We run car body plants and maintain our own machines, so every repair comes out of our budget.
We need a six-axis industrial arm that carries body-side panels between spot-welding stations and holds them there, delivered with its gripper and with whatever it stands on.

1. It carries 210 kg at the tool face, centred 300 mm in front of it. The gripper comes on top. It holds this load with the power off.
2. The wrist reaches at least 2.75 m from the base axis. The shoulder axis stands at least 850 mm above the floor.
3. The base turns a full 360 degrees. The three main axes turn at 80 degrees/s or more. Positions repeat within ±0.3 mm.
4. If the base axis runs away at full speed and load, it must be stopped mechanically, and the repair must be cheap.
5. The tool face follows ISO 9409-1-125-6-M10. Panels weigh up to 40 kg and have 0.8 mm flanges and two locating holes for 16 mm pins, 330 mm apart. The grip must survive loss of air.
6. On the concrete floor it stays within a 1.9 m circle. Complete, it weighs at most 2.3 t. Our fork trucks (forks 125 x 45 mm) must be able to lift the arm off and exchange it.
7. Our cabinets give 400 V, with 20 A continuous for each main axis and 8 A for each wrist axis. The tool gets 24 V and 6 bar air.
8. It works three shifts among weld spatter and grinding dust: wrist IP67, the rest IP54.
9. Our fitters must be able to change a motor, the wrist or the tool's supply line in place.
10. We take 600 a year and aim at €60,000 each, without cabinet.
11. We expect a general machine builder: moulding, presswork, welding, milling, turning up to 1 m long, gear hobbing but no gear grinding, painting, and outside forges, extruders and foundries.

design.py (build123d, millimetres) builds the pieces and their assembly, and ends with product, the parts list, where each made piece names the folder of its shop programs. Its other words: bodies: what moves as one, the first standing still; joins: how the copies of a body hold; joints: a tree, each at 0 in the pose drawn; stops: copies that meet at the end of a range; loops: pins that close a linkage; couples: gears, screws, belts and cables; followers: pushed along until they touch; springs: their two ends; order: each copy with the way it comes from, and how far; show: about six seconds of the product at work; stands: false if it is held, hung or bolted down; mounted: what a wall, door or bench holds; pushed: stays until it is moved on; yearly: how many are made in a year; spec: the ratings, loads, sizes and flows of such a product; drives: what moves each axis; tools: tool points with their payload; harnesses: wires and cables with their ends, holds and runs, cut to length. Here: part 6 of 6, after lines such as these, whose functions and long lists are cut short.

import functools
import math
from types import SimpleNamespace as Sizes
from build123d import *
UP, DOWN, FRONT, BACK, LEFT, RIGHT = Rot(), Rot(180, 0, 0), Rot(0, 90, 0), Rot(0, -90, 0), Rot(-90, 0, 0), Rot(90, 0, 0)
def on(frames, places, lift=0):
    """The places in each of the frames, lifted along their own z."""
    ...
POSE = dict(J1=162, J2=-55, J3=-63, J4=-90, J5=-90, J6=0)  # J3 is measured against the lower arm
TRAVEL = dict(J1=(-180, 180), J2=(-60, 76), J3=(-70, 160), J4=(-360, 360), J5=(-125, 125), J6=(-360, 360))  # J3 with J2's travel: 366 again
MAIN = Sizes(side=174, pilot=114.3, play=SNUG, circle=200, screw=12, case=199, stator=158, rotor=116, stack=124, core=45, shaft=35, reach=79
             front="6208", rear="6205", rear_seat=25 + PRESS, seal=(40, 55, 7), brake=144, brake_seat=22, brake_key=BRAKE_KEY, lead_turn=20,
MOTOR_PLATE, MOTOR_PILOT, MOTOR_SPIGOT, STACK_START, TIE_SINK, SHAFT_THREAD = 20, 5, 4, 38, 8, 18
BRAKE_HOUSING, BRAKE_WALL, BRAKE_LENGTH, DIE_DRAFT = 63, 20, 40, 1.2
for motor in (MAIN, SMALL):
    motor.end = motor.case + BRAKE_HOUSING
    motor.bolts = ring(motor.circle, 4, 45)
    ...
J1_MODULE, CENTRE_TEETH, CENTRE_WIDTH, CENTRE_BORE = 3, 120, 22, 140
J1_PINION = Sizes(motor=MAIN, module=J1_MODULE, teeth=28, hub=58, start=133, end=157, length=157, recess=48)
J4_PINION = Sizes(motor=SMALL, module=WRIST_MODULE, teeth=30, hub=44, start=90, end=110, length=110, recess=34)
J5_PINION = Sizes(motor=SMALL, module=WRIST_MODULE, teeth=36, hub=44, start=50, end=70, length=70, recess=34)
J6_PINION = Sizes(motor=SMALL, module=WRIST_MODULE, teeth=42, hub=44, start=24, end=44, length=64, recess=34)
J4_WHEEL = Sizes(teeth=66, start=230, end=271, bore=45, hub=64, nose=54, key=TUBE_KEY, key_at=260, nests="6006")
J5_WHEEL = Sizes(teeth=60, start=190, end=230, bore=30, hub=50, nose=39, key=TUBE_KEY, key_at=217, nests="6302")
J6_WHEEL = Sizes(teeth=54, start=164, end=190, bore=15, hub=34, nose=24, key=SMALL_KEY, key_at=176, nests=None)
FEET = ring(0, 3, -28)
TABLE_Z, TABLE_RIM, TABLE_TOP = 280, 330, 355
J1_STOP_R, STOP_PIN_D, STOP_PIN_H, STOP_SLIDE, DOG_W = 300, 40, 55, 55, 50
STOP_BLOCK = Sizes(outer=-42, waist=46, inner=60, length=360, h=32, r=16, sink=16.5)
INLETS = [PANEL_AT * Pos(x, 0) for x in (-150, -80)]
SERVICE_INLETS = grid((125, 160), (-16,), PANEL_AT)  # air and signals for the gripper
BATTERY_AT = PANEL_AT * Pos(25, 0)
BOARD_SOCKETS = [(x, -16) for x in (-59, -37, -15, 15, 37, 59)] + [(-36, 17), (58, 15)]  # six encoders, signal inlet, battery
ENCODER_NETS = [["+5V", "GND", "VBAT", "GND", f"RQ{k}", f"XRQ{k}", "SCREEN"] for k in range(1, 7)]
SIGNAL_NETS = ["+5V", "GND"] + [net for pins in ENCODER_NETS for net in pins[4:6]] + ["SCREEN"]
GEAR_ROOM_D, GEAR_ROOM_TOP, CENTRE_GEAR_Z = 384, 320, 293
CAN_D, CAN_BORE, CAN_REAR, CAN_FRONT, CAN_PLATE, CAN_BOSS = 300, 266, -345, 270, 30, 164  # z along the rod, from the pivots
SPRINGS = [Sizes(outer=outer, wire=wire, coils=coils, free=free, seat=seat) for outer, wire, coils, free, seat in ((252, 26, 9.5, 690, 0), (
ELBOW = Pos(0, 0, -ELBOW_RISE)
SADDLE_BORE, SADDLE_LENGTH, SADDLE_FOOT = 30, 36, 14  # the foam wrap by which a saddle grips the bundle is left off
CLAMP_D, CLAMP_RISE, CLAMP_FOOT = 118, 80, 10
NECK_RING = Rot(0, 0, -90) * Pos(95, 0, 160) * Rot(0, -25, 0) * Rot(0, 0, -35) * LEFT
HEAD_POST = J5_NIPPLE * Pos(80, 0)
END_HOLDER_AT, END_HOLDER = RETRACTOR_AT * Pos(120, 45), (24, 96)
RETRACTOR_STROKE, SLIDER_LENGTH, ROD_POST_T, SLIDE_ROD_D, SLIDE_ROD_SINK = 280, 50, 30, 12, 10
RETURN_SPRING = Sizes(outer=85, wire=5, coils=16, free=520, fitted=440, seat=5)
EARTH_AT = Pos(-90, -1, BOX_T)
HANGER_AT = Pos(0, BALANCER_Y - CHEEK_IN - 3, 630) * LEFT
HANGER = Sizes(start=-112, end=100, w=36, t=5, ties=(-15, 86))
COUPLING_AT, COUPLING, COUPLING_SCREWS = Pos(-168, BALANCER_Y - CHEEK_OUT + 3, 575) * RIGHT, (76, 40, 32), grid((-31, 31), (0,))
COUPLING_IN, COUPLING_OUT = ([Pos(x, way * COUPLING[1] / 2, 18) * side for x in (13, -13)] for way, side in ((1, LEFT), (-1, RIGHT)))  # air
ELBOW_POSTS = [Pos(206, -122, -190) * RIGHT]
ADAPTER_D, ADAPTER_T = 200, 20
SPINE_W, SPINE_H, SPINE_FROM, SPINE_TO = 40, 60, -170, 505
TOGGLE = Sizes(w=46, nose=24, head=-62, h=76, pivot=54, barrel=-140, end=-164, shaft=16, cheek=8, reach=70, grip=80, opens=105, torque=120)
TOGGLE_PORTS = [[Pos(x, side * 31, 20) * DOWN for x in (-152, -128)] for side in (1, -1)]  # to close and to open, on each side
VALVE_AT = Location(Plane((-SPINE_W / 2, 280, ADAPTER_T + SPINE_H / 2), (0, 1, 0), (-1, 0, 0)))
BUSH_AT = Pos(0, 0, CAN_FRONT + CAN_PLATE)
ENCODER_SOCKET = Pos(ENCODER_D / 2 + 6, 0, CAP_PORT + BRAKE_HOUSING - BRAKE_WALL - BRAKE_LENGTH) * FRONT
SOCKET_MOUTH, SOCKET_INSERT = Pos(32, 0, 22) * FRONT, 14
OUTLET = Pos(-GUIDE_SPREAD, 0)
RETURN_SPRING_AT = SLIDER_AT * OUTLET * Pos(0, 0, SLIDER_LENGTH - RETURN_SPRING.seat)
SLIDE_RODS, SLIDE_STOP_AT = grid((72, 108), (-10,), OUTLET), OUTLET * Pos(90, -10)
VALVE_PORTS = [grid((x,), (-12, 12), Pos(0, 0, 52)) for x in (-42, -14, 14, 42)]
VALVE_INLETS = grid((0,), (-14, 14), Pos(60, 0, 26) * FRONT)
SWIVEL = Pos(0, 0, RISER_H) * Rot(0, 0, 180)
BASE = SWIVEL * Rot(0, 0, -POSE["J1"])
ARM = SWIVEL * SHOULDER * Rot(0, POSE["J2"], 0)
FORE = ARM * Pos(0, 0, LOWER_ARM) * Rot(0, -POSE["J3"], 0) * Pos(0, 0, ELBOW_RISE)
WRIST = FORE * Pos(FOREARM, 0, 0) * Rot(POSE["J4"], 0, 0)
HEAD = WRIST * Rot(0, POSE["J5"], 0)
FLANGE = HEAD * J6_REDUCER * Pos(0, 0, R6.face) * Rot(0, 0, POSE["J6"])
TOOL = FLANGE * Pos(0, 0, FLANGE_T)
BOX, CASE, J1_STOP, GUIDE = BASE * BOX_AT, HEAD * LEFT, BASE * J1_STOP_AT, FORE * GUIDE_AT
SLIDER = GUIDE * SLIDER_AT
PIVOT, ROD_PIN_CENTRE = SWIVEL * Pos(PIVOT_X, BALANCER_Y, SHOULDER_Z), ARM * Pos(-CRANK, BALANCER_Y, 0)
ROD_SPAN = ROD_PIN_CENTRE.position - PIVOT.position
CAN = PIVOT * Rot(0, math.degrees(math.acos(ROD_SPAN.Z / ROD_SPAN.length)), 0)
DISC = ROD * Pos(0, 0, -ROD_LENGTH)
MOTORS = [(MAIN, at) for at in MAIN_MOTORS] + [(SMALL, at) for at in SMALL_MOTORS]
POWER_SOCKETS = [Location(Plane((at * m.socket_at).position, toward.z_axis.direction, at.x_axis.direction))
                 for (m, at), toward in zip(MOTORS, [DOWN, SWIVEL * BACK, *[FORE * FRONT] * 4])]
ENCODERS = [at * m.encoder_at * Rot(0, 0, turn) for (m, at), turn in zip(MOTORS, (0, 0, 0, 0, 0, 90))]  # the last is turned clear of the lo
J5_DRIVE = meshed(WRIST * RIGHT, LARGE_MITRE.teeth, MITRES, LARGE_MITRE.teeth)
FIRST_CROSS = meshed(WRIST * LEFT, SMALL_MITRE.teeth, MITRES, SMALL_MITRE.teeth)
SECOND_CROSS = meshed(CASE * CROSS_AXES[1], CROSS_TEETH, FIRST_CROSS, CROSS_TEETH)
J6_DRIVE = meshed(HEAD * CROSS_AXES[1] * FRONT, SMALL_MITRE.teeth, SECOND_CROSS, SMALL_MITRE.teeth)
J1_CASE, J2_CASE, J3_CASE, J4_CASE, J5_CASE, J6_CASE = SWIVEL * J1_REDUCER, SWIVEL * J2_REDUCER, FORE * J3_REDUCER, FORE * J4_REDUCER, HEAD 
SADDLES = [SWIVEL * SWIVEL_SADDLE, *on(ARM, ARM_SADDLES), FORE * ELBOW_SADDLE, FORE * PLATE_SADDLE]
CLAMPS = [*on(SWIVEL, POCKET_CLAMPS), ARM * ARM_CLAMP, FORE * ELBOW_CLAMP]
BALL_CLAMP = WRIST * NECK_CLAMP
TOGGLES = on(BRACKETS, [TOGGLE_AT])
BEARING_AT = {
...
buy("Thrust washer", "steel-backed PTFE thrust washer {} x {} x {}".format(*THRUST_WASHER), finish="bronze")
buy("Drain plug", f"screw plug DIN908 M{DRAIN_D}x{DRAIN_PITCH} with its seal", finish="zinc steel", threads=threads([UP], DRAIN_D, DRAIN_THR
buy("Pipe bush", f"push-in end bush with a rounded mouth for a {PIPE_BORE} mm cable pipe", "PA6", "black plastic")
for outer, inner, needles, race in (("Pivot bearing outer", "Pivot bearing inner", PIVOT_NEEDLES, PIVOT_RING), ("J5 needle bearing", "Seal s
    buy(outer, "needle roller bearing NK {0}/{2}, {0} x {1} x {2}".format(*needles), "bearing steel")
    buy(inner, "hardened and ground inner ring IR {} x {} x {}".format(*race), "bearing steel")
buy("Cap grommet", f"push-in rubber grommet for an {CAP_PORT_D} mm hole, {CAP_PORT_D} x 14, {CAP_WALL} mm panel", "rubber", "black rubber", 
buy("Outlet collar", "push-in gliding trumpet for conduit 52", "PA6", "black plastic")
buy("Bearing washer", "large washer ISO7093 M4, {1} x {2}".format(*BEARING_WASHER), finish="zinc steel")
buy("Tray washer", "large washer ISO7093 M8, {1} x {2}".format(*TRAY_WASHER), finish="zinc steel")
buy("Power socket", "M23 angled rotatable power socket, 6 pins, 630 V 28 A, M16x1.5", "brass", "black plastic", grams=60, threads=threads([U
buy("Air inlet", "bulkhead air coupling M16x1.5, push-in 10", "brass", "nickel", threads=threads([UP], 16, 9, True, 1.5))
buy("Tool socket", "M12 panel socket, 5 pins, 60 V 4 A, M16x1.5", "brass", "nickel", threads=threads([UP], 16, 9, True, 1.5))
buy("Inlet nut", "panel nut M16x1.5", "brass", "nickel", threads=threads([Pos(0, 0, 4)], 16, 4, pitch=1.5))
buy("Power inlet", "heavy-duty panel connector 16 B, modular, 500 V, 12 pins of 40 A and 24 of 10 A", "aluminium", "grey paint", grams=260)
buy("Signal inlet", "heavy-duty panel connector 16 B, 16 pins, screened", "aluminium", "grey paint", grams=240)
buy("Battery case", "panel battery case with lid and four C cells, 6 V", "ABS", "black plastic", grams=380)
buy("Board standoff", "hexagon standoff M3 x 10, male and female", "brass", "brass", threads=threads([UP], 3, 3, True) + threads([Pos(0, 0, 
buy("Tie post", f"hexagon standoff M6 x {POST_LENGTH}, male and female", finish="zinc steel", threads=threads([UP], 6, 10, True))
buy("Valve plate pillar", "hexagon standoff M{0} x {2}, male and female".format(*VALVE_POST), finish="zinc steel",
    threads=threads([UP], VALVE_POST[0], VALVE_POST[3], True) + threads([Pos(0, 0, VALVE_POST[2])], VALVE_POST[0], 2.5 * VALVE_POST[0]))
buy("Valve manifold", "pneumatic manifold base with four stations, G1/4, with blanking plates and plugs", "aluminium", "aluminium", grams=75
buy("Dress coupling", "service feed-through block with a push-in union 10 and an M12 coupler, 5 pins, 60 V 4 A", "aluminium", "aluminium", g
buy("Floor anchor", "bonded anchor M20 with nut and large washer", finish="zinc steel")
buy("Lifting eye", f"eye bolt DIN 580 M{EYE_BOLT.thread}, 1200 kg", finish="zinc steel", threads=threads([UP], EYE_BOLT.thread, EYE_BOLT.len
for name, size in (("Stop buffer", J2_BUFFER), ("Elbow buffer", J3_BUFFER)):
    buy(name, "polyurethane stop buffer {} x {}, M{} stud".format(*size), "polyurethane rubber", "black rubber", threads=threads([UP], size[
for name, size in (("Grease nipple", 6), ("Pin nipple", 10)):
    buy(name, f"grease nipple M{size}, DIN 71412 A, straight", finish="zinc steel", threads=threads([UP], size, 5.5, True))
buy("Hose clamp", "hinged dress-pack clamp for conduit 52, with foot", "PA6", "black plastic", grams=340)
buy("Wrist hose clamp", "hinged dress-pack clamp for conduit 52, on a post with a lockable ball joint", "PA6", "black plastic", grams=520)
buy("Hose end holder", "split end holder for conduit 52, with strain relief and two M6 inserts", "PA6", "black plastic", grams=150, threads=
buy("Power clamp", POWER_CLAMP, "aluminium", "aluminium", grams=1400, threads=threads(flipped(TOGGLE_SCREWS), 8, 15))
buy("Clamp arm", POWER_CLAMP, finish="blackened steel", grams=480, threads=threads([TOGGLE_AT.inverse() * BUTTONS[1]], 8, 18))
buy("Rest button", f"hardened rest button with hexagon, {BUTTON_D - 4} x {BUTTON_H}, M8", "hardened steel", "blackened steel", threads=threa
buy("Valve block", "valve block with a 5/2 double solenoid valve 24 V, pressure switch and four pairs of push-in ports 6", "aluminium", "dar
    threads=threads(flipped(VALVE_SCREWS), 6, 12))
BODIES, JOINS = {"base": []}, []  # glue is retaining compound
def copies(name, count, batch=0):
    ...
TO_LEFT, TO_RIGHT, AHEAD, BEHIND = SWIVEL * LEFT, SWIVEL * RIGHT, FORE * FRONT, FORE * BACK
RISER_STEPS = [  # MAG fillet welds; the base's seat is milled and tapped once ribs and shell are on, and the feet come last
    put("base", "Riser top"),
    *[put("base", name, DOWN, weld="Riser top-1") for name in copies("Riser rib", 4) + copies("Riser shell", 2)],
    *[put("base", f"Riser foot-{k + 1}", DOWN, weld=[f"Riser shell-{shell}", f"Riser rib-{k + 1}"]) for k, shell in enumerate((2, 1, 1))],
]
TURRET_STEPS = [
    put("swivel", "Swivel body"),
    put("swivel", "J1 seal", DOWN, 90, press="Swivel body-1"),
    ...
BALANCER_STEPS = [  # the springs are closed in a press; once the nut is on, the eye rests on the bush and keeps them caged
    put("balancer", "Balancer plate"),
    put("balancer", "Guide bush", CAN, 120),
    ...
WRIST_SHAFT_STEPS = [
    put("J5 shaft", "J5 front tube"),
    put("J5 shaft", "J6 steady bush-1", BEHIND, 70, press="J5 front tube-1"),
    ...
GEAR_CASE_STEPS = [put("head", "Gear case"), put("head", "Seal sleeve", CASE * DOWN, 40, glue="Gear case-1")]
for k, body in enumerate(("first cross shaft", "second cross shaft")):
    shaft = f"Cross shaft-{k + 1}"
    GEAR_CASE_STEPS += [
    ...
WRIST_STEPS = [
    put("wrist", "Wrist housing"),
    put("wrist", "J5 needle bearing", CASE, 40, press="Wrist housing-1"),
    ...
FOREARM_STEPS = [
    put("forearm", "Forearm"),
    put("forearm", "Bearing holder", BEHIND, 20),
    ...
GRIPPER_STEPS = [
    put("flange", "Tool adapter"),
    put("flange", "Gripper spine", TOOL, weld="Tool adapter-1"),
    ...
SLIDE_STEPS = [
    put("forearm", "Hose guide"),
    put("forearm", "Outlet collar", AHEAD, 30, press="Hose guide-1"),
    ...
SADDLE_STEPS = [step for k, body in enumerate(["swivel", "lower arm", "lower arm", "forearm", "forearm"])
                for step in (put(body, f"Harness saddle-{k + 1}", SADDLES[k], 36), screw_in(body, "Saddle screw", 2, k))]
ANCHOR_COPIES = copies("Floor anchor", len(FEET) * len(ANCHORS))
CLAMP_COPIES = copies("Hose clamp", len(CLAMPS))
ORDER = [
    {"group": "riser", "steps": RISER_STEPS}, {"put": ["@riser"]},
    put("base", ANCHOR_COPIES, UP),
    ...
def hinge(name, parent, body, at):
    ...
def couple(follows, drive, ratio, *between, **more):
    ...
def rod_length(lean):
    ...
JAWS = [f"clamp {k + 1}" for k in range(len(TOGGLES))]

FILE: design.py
JOINTS = [
    hinge("J1", "base", "swivel", SWIVEL * Pos(0, 0, TABLE_Z)),
    hinge("J2", "swivel", "lower arm", ARM * LEFT),
    hinge("J3", "lower arm", "forearm", FORE * ELBOW * RIGHT),
    *[{**joint, "after": {"retractor": RETRACTOR_STROKE}} for joint in (hinge("J4", "forearm", "wrist", J4_CASE), hinge("J5", "wrist", "head", CASE))],  # they draw the hose out
    hinge("J6", "head", "flange", FLANGE),
    *[{**hinge(jaw, "flange", jaw, at * Pos(0, 0, TOGGLE.pivot) * RIGHT), "range": [0, TOGGLE.opens]} for jaw, at in zip(JAWS, TOGGLES)],
    {**hinge("balancer", "swivel", "balancer", PIVOT * LEFT), "range": [-42, 2]},
    {"name": "rod", "type": "slide", "on": "balancer", "moves": "rod", "at": point(CAN * BUSH_AT), "axis": way(CAN),
     "range": [rod_length(0) - ROD_SPAN.length - 1, rod_length(TRAVEL["J2"][1]) - ROD_SPAN.length + 1]},
    {"name": "J1 stop", "type": "slide", "on": "base", "moves": "J1 stop", "at": point(J1_STOP * Pos(0, 0, STOP_BLOCK.h / 2)), "axis": way(J1_STOP * LEFT), "range": [-STOP_SLIDE, STOP_SLIDE]},
    {"name": "retractor", "type": "slide", "on": "forearm", "moves": "retractor", "at": point(SLIDER * SLIDE_RODS[0] * Pos(0, 0, SLIDER_LENGTH / 2)), "axis": way(GUIDE), "range": [0, RETRACTOR_STROKE]},
    *[hinge(f"J{k + 1} rotor", "swivel" if k < 2 else "forearm", f"J{k + 1} rotor", at) for k, (_, at) in enumerate(MOTORS)],
    *[hinge(body, parent, body, at) for body, parent, at in (
        ("J1 input", "swivel", SWIVEL * Pos(0, 0, GEAR_ROOM_TOP)), ("J4 shaft", "forearm", BEARING_AT["6009"][0]),
        ("J5 shaft", "forearm", BEARING_AT["6006"][3]), ("J6 shaft", "forearm", BEARING_AT["6302"][3]),
        ("J5 input", "wrist", J5_DRIVE), ("first cross shaft", "head", FIRST_CROSS), ("second cross shaft", "head", SECOND_CROSS), ("J6 input", "head", J6_DRIVE))],
]
# The wrist is coupled: the J5 shaft also turns with J4, the J6 shaft with J4 and J5, and the controller adds these turns. A couple follows one joint only
COUPLES = [
    *[couple(shaft, axis, sense * REDUCERS[axis][0].ratio, f"{axis} reducer input-1", f"{axis} reducer {'case' if axis == 'J5' else 'carrier'}-1", unit=True)
      for axis, shaft, sense in (("J1", "J1 input", -1), ("J2", "J2 rotor", 1), ("J3", "J3 rotor", 1), ("J4", "J4 shaft", 1), ("J5", "J5 input", 1), ("J6", "J6 input", 1))],
    couple("J1 rotor", "J1 input", CENTRE_TEETH / J1_PINION.teeth, "J1 pinion-1", "Centre gear-1"),
    couple("J5 shaft", "J5 input", 1, "Large mitre gear-1", "Large mitre gear-2"),
    couple("second cross shaft", "J6 input", -1, "Small mitre gear-3", "Small mitre gear-4"),
    couple("first cross shaft", "second cross shaft", -1, "Cross gear-1", "Cross gear-2"),
    couple("J6 shaft", "first cross shaft", 1, "Small mitre gear-1", "Small mitre gear-2"),
    *[couple(f"{axis} rotor", f"{axis} shaft", -w.teeth / p.teeth, f"{axis} pinion-1", f"{axis} gear-1")
      for axis, p, w in (("J4", J4_PINION, J4_WHEEL), ("J5", J5_PINION, J5_WHEEL), ("J6", J6_PINION, J6_WHEEL))],
]
# A drive gives its motor's torque x ratio x efficiency, and no more than its reducer bears; 2.5 times that speeds the arm up.
# With 210 kg, its centre 300 beyond the flange, the gripper on top and the forearm level, J3 holds 7.0 of its 7.9 kN m, and J2, after the balancer, at worst 8.0 of its 8.5.
# Their brakes hold 13.7 and 14.6 kN m. The top speeds are those of the unloaded arm.
EFFICIENCY = 0.85
FIRST_STAGES = [CENTRE_TEETH / J1_PINION.teeth, 1, 1, J4_WHEEL.teeth / J4_PINION.teeth, J5_WHEEL.teeth / J5_PINION.teeth, J6_WHEEL.teeth / J6_PINION.teeth]
RATED = [min(bears, int(m.torque * stage * r.ratio * EFFICIENCY)) for (m, _), stage, (r, _, bears, *_) in zip(MOTORS, FIRST_STAGES, REDUCERS.values())]
DRIVES = [{"joint": f"J{k + 1}", "by": [f"{'Main' if k < 3 else 'Wrist'} {part}-{k % 3 + 1}" for part in ("stator", "rotor")], "rated": RATED[k], "peak": 2.5 * RATED[k], "speed": speed, "brake": True, **more}
          for k, (speed, more) in enumerate([(95, {}), (90, {}), (95, {}), (120, {}), (120, {"with": "J4"}), (190, {"with": "J5"})])]  # J6 is with J4 too
DRIVES += [{"joint": jaw, "by": [f"Power clamp-{k}", f"Clamp arm-{k}"], "rated": TOGGLE.torque, "peak": TOGGLE.torque, "speed": 150} for k, jaw in enumerate(JAWS, 1)]

# ================================================================ wiring
# The controller in its cabinet holds the breaker, the fuses, the six amplifiers, the brake outputs and the stop chain; its cables end at the connector box.
#   400 V three-phase from the amplifiers, by the power inlet: J1 to J3 16 A each on 4 mm2, J4 to J6 6 A each on 1 mm2, each with its earth core
#   earth, by the power inlet: a wire of its own to the base, and each motor's earth core to its socket's shell
#   90 V from the brake outputs, by the power inlet: 0.4 A a brake, on two cores of each motor's cable
#   5 V 0.75 A from the encoder interface, by the signal inlet and the junction board: each encoder has a screened cable with its serial pair
#   screens: each drain wire has a pin at both ends; the board joins them, earths them through its six posts, and leads them on to the signal inlet
#   6 V from the battery case, by the board's fuse and diode: keeps the encoders' turn counts
#   24 V 0.5 A and 6 bar air, by the tool socket and the air inlet: through the dress pack to the valve block's pressure switch and its two coils: one closes the six clamps, the other opens them
# All cables and the air hose cross J1 as one bundle in a greased sleeve, through the middle of the pipe, and hang from the hanger above it: 0.53 m lies along the axis, and 1 m is free between the ties.
# They are torsion cable for 360 degrees a metre each way, and are tied untwisted with J1 at zero.
def spots(frame, *points):
    return [point(frame * Pos(*p)) for p in points]


def end(copy, by, at, **more):
    return {"on": copy, "by": by, "at": point(at), "out": way(at), "row": way(at * FRONT), **more}


def hold(at, **how):
    return {**how, "at": point(at), "along": way(at)}


def covered(cover, *via):
    return {"via": list(via), "cover": cover}


TORSION = "torsion robot cable for 360 degrees a metre"
SLEEVE, CONDUIT = "grey sleeve", "blue conduit 52"
INSERTS = on(on(BOX, INLETS), [DOWN], 14)
ON_HANGER = lambda x, off, side=LEFT: SWIVEL * HANGER_AT * Pos(x, 0, -off) * side * DOWN
TOOL_CORES = [[net, str(pin), str(pin), colour, 0.5] for pin, (net, colour) in enumerate((("+24V", "brown"), ("CLOSE", "white"), ("0V", "blue"), ("HELD", "black"), ("OPEN", "grey")), 1)]
SERVICES = lambda air, signals: [{"kind": "PU hose", "d": 10, "from": air[0], "to": air[1]}, {"kind": f"5x0.5 {TORSION}", "from": signals[0], "to": signals[1], "cores": TOOL_CORES}]
ON_COUPLING = lambda ports: {name: end("Dress coupling-1", by, SWIVEL * COUPLING_AT * at) for name, by, at in zip(("union", "coupler"), ("fitting", "M12 5"), ports)}
ARM_HARNESS = {
    "name": "Arm", "after": "Saddle screw-10",
    "ends": {"air": end("Air inlet-1", "fitting", BOX * SERVICE_INLETS[0] * DOWN * Pos(0, 0, 9)), "socket": end("Tool socket-1", "solder", BOX * SERVICE_INLETS[1] * DOWN * Pos(0, 0, 9))}
    | ON_COUPLING(COUPLING_IN) | {name: place for k, (m, at) in enumerate(MOTORS) for name, place in (
        (f"in{k + 1}", end("Power inlet-1", "screw", INSERTS[1] * Pos(0, 13 * (2.5 - k)), pitch=5)),
        (f"m{k + 1}", end(f"Power socket-{k + 1}", "M23 6", POWER_SOCKETS[k] * SOCKET_MOUTH, keyed="by its lead's length and label")),
        (f"b{k + 1}", {"board": "Encoder board-1", "ref": f"J{k + 1}", "keyed": "by label", "fitted_in_place": True}),
        (f"e{k + 1}", end(f"Encoder-{k + 1}", "M12 8", ENCODERS[k] * ENCODER_SOCKET, keyed="by its lead's length and label")))},
    "holds": {"box": hold(BOX * Pos(-45, -29, 36), tie="Tie post-1"),
              "top": hold(ON_HANGER(HANGER.ties[0], 21), tie="Harness hanger-1"),
              "down": hold(ON_HANGER(HANGER.ties[1], 17, RIGHT), tie="Harness hanger-1"),
              "J1": hold(SWIVEL * Pos(-112, -135, 520) * DOWN, tie="Tie post-2"),
              "J2": hold(SWIVEL * Pos(144, -220, 410) * Rot(0, 0, 25) * RIGHT, tie="Tie post-3"),
              "elbow": hold(FORE * ELBOW_POSTS[0] * Pos(0, 20, 34) * FRONT, tie="Tie post-4"),
              **{f"s{k + 1}": hold(at * Pos(0, 0, SADDLE_BORE / 2) * LEFT, by=f"Harness saddle-{k + 1}") for k, at in enumerate(SADDLES)}},
    "runs": [*[[f"in{k + 1}", length, "box"] for k, length in enumerate((190, 190, 190, 195, 195, 200))],
             *[[f"b{k + 1}", length, *spots(BOX, (x - 90, 36, 70), (x / 2 - 68, 5, 110), (-45, -22, 80)), "box"]
               for k, ((x, _), length) in enumerate(zip(BOARD_SOCKETS, (200, 180, 215, 235, 260, 325)))],
             ["air", 265, *spots(BOX, (90, -20, 120), (-10, -28, 105)), "box"], ["socket", 305, *spots(BOX, (120, -35, 115), (-10, -42, 100)), "box"],
             covered(SLEEVE, "box", 1000, *spots(BASE, (-230, 75, 55), (-130, 85, 26), (-40, 45, 32), (0, 8, 110)), *spots(SWIVEL, (0, 0, 290), (-6, -30, 430), (-14, -72, 540)), "top"),
             covered("ties", "top", 200, *spots(SWIVEL, (36, -78, 700)), "down"),
             covered(SLEEVE, "down", 410, *spots(SWIVEL, (84, -66, 490), (70, 30, 395)), "s1"),
             ["top", 315, *spots(SWIVEL, (-62, -118, 700), (-112, -130, 630)), "J1", 320, *spots(SWIVEL, (-118, -160, 420), (-95, -205, 410)), "m1"],
             ["top", 300, *spots(SWIVEL, (-45, -116, 712), (-110, -160, 740)), "e1"],
             ["top", 330, *spots(SWIVEL, (-40, -108, 712), (-110, -112, 722), (-152, -115, 670)), "union"],
             ["top", 350, *spots(SWIVEL, (-35, -105, 722), (-110, -108, 745), (-175, -115, 705)), "coupler"],
             ["top", 565, *spots(SWIVEL, (10, -112, 715), (85, -120, 722), (138, -160, 620), (132, -165, 470)), "J2"],
             ["J2", 240, *spots(SWIVEL, (165, -280, 440), (160, -292, 520)), "m2"],
             ["J2", 380, *spots(SWIVEL, (220, -330, 425), (312, -403, 520)), "e2"],
             covered(SLEEVE, "s1", 840, *spots(SWIVEL, (270, 305, 440), (365, 325, 600), (320, 322, 755)), "s2"),
             covered(SLEEVE, "s2", 562, "s3"),
             covered(SLEEVE, "s3", 780, *spots(ARM, (55, 325, 990), (130, 310, 1105), (270, 215, 1070)), "s4"),
             covered(SLEEVE, "s4", 440, *spots(FORE, (345, 150, 58), (392, 140, -5), (395, 88, -88)), "s5"),
             covered(SLEEVE, "s5", 270, *spots(FORE, (370, -135, -130)), "elbow"),
             ["elbow", 230, *spots(FORE, (165, -168, -250)), "m3"],
             ["elbow", 430, *spots(FORE, (135, -226, -230), (90, -277, -345), (25, -273, -358)), "e3"],
             ["elbow", 175, "m4"],
             ["elbow", 345, *spots(FORE, (160, -190, -110), (175, -185, 10)), "m5"],
             ["elbow", 425, *spots(FORE, (100, -205, -120), (-50, -222, -85)), "e4"],
             ["elbow", 495, *spots(FORE, (110, -215, -100), (-50, -222, 40)), "e5"],
             ["s4", 330, *spots(FORE, (305, 150, 105), (255, 150, 140), (170, 155, 85)), "m6"],
             ["elbow", 660, *spots(FORE, (110, -200, -110), (-40, -190, -20), (-98, -110, -5), (-98, -10, -25), (-96, 40, -45)), "e6"]],
    "cables": [cable for k, (m, _) in enumerate(MOTORS, 1) for cable in (
        {**({"kind": f"6x4 600 V {TORSION}", "d": 12.5} if m is MAIN else {"kind": f"6x1 600 V {TORSION}"}), "from": f"in{k}", "to": f"m{k}",
         "cores": [[f"{net}{k}", str(pin), str(pin), colour, load] for pin, (net, colour, load) in enumerate(
             (("U", "brown", m.amps), ("V", "black", m.amps), ("PE", "green-yellow", 0), ("BKP", "red 1 mm2", 0.4), ("BKM", "white 1 mm2", 0.4), ("W", "grey", m.amps)), 1)]},
        {"kind": f"6x0.25 screened twisted-pair {TORSION}", "from": f"b{k}", "to": f"e{k}",
         "cores": [[net, str(pin), str(pin), colour, 0.13] for pin, (net, colour) in enumerate(zip(ENCODER_NETS[k - 1], ("red", "black", "pink", "grey", "green", "yellow", "white")), 1)]})]
    + SERVICES(("air", "union"), ("socket", "coupler")),
}

BOX_HARNESSES = [
    {"name": "Signal", "after": "Saddle screw-10", "ends": {"board": {"board": "Encoder board-1", "ref": "J7"}, "inlet": end("Signal inlet-1", "screw", INSERTS[0] * Rot(0, 0, 90), pitch=4.5)},
     "runs": [["board", 230, *spots(BOX, (-175, 40, 90)), "inlet"]],
     "cables": [{"kind": "14x0.25 screened twisted-pair cable", "from": "board", "to": "inlet",
                 "cores": [[net, str(pin), str(pin), {"+5V": "red", "GND": "black", "SCREEN": "white"}.get(net, ("yellow", "green")[pin % 2]), 0.75 if pin < 3 else 0.05] for pin, net in enumerate(SIGNAL_NETS, 1)]}]},
    {"name": "Battery", "after": "Saddle screw-10", "ends": {"board": {"board": "Encoder board-1", "ref": "J8"}, "case": end("Battery case-1", "spade 4.8", BOX * BATTERY_AT * Pos(40, 20, -40) * FRONT, pitch=12)},
     "runs": [["board", 280, *spots(BOX, (20, 60, 80), (115, 45, 100)), "case"]],
     "wires": [["BAT", "board.1", "case.1", "AWG22 red", 0.01], ["GND", "board.2", "case.2", "AWG22 black", 0.01]]},
    {"name": "Earth", "after": "Saddle screw-10",
     "ends": {"inlet": end("Power inlet-1", "ferrule", BOX * INLETS[1] * Pos(-17, -30, -10) * BACK), "base": end("Earth screw-1", "ring M6", BOX * EARTH_AT * RIGHT, row=way(BOX))},
     "runs": [["inlet", 240, *spots(BOX, (-125, -45, 120), (-110, -50, 50)), "base"]], "wires": [["PE", "inlet.1", "base.1", "4 mm2 green-yellow"]]},
]


def motor_leads(k, m, at):
    """The stator's leads are soldered to the socket, and the socket's two thin leads to the brake."""
    size, mm2, length, lead = ("Main", 2.5, 90, 130) if m is MAIN else ("Wrist", 1, 65, 116)
    stator, brake = (f"{size} {part}-{(k - 1) % 3 + 1}" for part in ("stator", "brake"))
    socket = lambda by, x: end(f"Power socket-{k}", by, at * m.socket_at * Pos(x, 0, -SOCKET_INSERT) * DOWN * Rot(0, 0, 90), pitch=2.8)
    return [{"name": f"J{k} winding", "after": f"Power socket-{k}", "runs": [["winding", length, *spots(at, (m.stator / 3, 18, 16 - m.case)), "socket"]],
             "ends": {"socket": socket("solder", -2), "winding": end(stator, "lead", at * Rot(0, 0, 70) * Pos((m.stator + m.rotor) / 4, 0, -STACK_START - m.stack - 11) * DOWN)},
             "wires": [[f"{net}{k}", f"winding.{pin}", f"socket.{pin}", f"{mm2} mm2 PTFE {colour}", m.amps] for pin, net, colour in zip("123", "UVW", ("brown", "black", "grey"))]},
            {"name": f"J{k} brake", "after": brake, "runs": [["coil", lead, *spots(at * m.lead_hole, (-1, 7, BRAKE_LENGTH + 9), (3.5, 0, 35), (3, 0, 2), (-3, 0, -26)), "socket"]],
             "ends": {"socket": socket("lead", 2), "coil": end(brake, "solder", at * m.lead_hole * Pos(-6, 14, BRAKE_LENGTH))},
             "wires": [[f"BKP{k}", "coil.1", "socket.1", "AWG22 PTFE red", 0.4], [f"BKM{k}", "coil.2", "socket.2", "AWG22 PTFE white", 0.4]]}]


MOTOR_LEADS = [harness for k, (m, at) in enumerate(MOTORS, 1) for harness in motor_leads(k, m, at)]
DRESS_PACK = {  # it carries only what this gripper needs
    "name": "Dress pack", "after": "Tool screw-6",
    "ends": {**ON_COUPLING(COUPLING_OUT),
             "nozzle": end("Valve block-1", "fitting", TOOL * VALVE_AT * VALVE_INLETS[0]), "valve": end("Valve block-1", "M12 5", TOOL * VALVE_AT * VALVE_INLETS[1])},
    "holds": {"slider": hold(SLIDER * OUTLET * Pos(0, 0, 22), by="Hose slider-1"),
              "inlet": hold(FORE * END_HOLDER_AT * FRONT, by="Hose end holder-1"),
              "gripper": hold(TOOL * Pos(SPINE_W / 2 + 9, 436, ADAPTER_T + 30) * LEFT, tie="Gripper spine-1"),
              "neck": hold(BALL_CLAMP * NECK_RING * FRONT, by="Wrist hose clamp-1"),
              "head": hold(HEAD * HEAD_POST * Pos(0, 14, 34) * FRONT, tie="Tie post-5"),
              **{f"c{k + 1}": hold(at * Pos(0, 0, CLAMP_RISE) * FRONT, by=CLAMP_COPIES[k]) for k, at in enumerate(CLAMPS)}},
    "runs": [["union", 345, *spots(SWIVEL, (-145, -150, 490), (-125, -240, 465), (-150, -312, 465)), "c1"], ["coupler", 320, *spots(SWIVEL, (-175, -150, 470), (-145, -240, 455), (-160, -310, 460)), "c1"],
             covered(CONDUIT, "c1", 1090, *spots(SWIVEL, (-370, -250, 455), (-440, 0, 450), (-430, 250, 450), (-310, 380, 455)), "c2"),
             covered(CONDUIT, "c2", 265, "c3"),
             covered(CONDUIT, "c3", 1180, *spots(SWIVEL, (310, 445, 535), (370, 545, 700), (295, 575, 880), (105, 515, 1035)), "c4"),
             covered(CONDUIT, "c4", 1300, *spots(SWIVEL, (-339, 430, 1102), (-447, 430, 1153), (-480, 400, 1277), (-427, 380, 1396), (-319, 330, 1495)), "c5"),
             covered(CONDUIT, "c5", 490, *spots(FORE, (400, 95, 130), (320, 35, 168), (200, 10, 196)), "inlet"),
             covered("spiral", "inlet", 690, *spots(FORE, (-70, 15, 200), (-160, -75, 200), (-70, -170, 200)), "slider"),
             covered(CONDUIT, "slider", 1690, *spots(FORE, (450, -165, 196), (640, -165, 192), (780, -175, 194), (920, -320, 230), (1110, -450, 270), (1310, -215, 260), (1490, 70, 190)), "neck"),
             covered("spiral", "neck", 420, *spots(WRIST, (-30, -285, -60), (50, -330, -100), (5, -225, -10)), "head"),
             covered("spiral", "head", 1450, *spots(TOOL, (20, -250, -60), (150, -190, -25), (230, 0, -10), (150, 220, 10), (60, 350, 45)), "gripper"),
             ["gripper", 365, *spots(TOOL, (30, 510, 0), (-20, 490, -30), (-46, 400, 20)), "nozzle"], ["gripper", 380, *spots(TOOL, (35, 530, 0), (-15, 520, -45), (-46, 430, 20)), "valve"]],
    "cables": SERVICES(("union", "nozzle"), ("coupler", "valve")),
}


def clamp_hoses(name, start, finish, lengths, *way_points):
    """The pair of hoses that close and open a clamp. start, finish: a copy and its two ports. The second hose lies 9 beside the first."""
    return [{"name": f"{name} {job}", "after": f"Power clamp screw-{2 * len(TOGGLES)}",
             "ends": {"from": end(start[0], "fitting", start[1][k]), "to": end(finish[0], "fitting", finish[1][k])},
             "runs": [["from", length, *spots(TOOL * Pos(0, 0, -9 * k), *way_points), "to"]],
             "cables": [{"kind": "orange PU hose", "d": 6, "from": "from", "to": "to"}]} for k, (job, length) in enumerate(zip(("close", "open"), lengths))]


def clamp_ports(k, side):
    return f"Power clamp-{k}", on(TOGGLES[k - 1], TOGGLE_PORTS[side])


def valve_ports(k):
    return "Valve block-1", on(TOOL * VALVE_AT, VALVE_PORTS[k])


# The valve block feeds the inner and the far clamp of each station; the outer clamp takes its air from the inner one.
CLAMP_HOSES = [
    *clamp_hoses("Clamp 1", valve_ports(0), clamp_ports(1, 0), (340, 350), (-135, 205, 58), (-175, 150, 66), (-235, 104, 105)),
    *clamp_hoses("Clamp 2", clamp_ports(1, 1), clamp_ports(2, 1), (335, 350), (-190, 32, 140), (-50, 32, 140)),
    *clamp_hoses("Clamp 3", valve_ports(1), clamp_ports(3, 1), (505, 535), (-170, 255, 82), (-290, 215, 105), (-440, 182, 120)),
    *clamp_hoses("Clamp 4", valve_ports(2), clamp_ports(4, 1), (285, 295), (-160, 310, 75), (-235, 355, 125)),
    *clamp_hoses("Clamp 5", clamp_ports(4, 0), clamp_ports(5, 0), (325, 345), (-190, 430, 145), (-50, 430, 145)),
    *clamp_hoses("Clamp 6", valve_ports(3), clamp_ports(6, 0), (545, 570), (-135, 370, 55), (-200, 438, 78), (-300, 442, 105), (-440, 443, 120)),
]
HARNESSES = [ARM_HARNESS, *BOX_HARNESSES, *MOTOR_LEADS, DRESS_PACK, *CLAMP_HOSES]


def pose(seconds, **angles):
    return {"move": {axis: angle - POSE.get(axis, 0) for axis, angle in angles.items()}, "seconds": seconds}


def jaws(angle):
    return dict.fromkeys(JAWS, angle)


PAYLOAD = 210
product = {
    "name": "Six-axis body-shop robot, long forearm, on a riser, with dress pack and panel gripper",
    "yearly": 600,
    "pieces": PIECES,
    "bodies": BODIES,
    "joins": JOINS,
    "joints": JOINTS,
    "loops": [{"between": ["rod", "lower arm"], "at": point(ROD_PIN_CENTRE), "axis": way(TO_LEFT)}],
    "couples": COUPLES,
    "stops": [{"joint": "retractor", "at": at, "between": ["Hose slider-1", stop]} for at, stop in ((0, "Rod post-1"), (RETRACTOR_STROKE, "Slide stop-1"))]
    + [{"joint": "J1 stop", "at": at, "between": ["J1 stop pin-1", tube]} for at, tube in zip((STOP_SLIDE, -STOP_SLIDE), copies("Crush tube", 2))],
    "followers": [{"joint": "J1 stop", "between": ["J1 stop pin-1", "Swivel body-1"], "pushed": True}],
    "springs": [{"copy": name + "-1", "from": ["rod", point(DISC * Pos(0, 0, s.seat))], "to": ["balancer", point(CAN * Pos(0, 0, CAN_FRONT + s.seat))]} for name, s in zip(SPRING_NAMES, SPRINGS)]
    + [{"copy": "Return spring-1", "from": ["retractor", point(GUIDE * RETURN_SPRING_AT)], "to": ["forearm", point(GUIDE * RETURN_SPRING_AT * Pos(0, 0, RETURN_SPRING.fitted))]}],
    "drives": DRIVES,
    "tools": [{"on": "Tool flange-1", "at": point(TOOL), "payload_kg": PAYLOAD}],
    "harnesses": HARNESSES,
    "order": ORDER,
    "show": [pose(1.5, J1=130, J2=25, J3=-5, J4=0, J5=60, J6=0, retractor=RETRACTOR_STROKE, **jaws(TOGGLE.opens)), pose(0.7, **jaws(0)), pose(0.7, J2=0, J3=10, J5=100),
             pose(1.5, J1=-20, J2=-5, J3=15, J5=20, J6=180), pose(0.6, J2=25, J3=25, J5=0), pose(0.7, **jaws(TOGGLE.opens)), pose(2.0, **POSE, retractor=0, **jaws(0))],
    "stands": False,
    "mounted": copies("Riser foot", len(FEET)) + ANCHOR_COPIES,
    "spec": {"grams": 1890000, "mates": [["Tool flange-1", "PCD 125"]], "loads": [{"on": "Tool flange-1", "newtons": round(9.81 * PAYLOAD), "way": [0, 0, -1], "at": point(TOOL)}]},
}
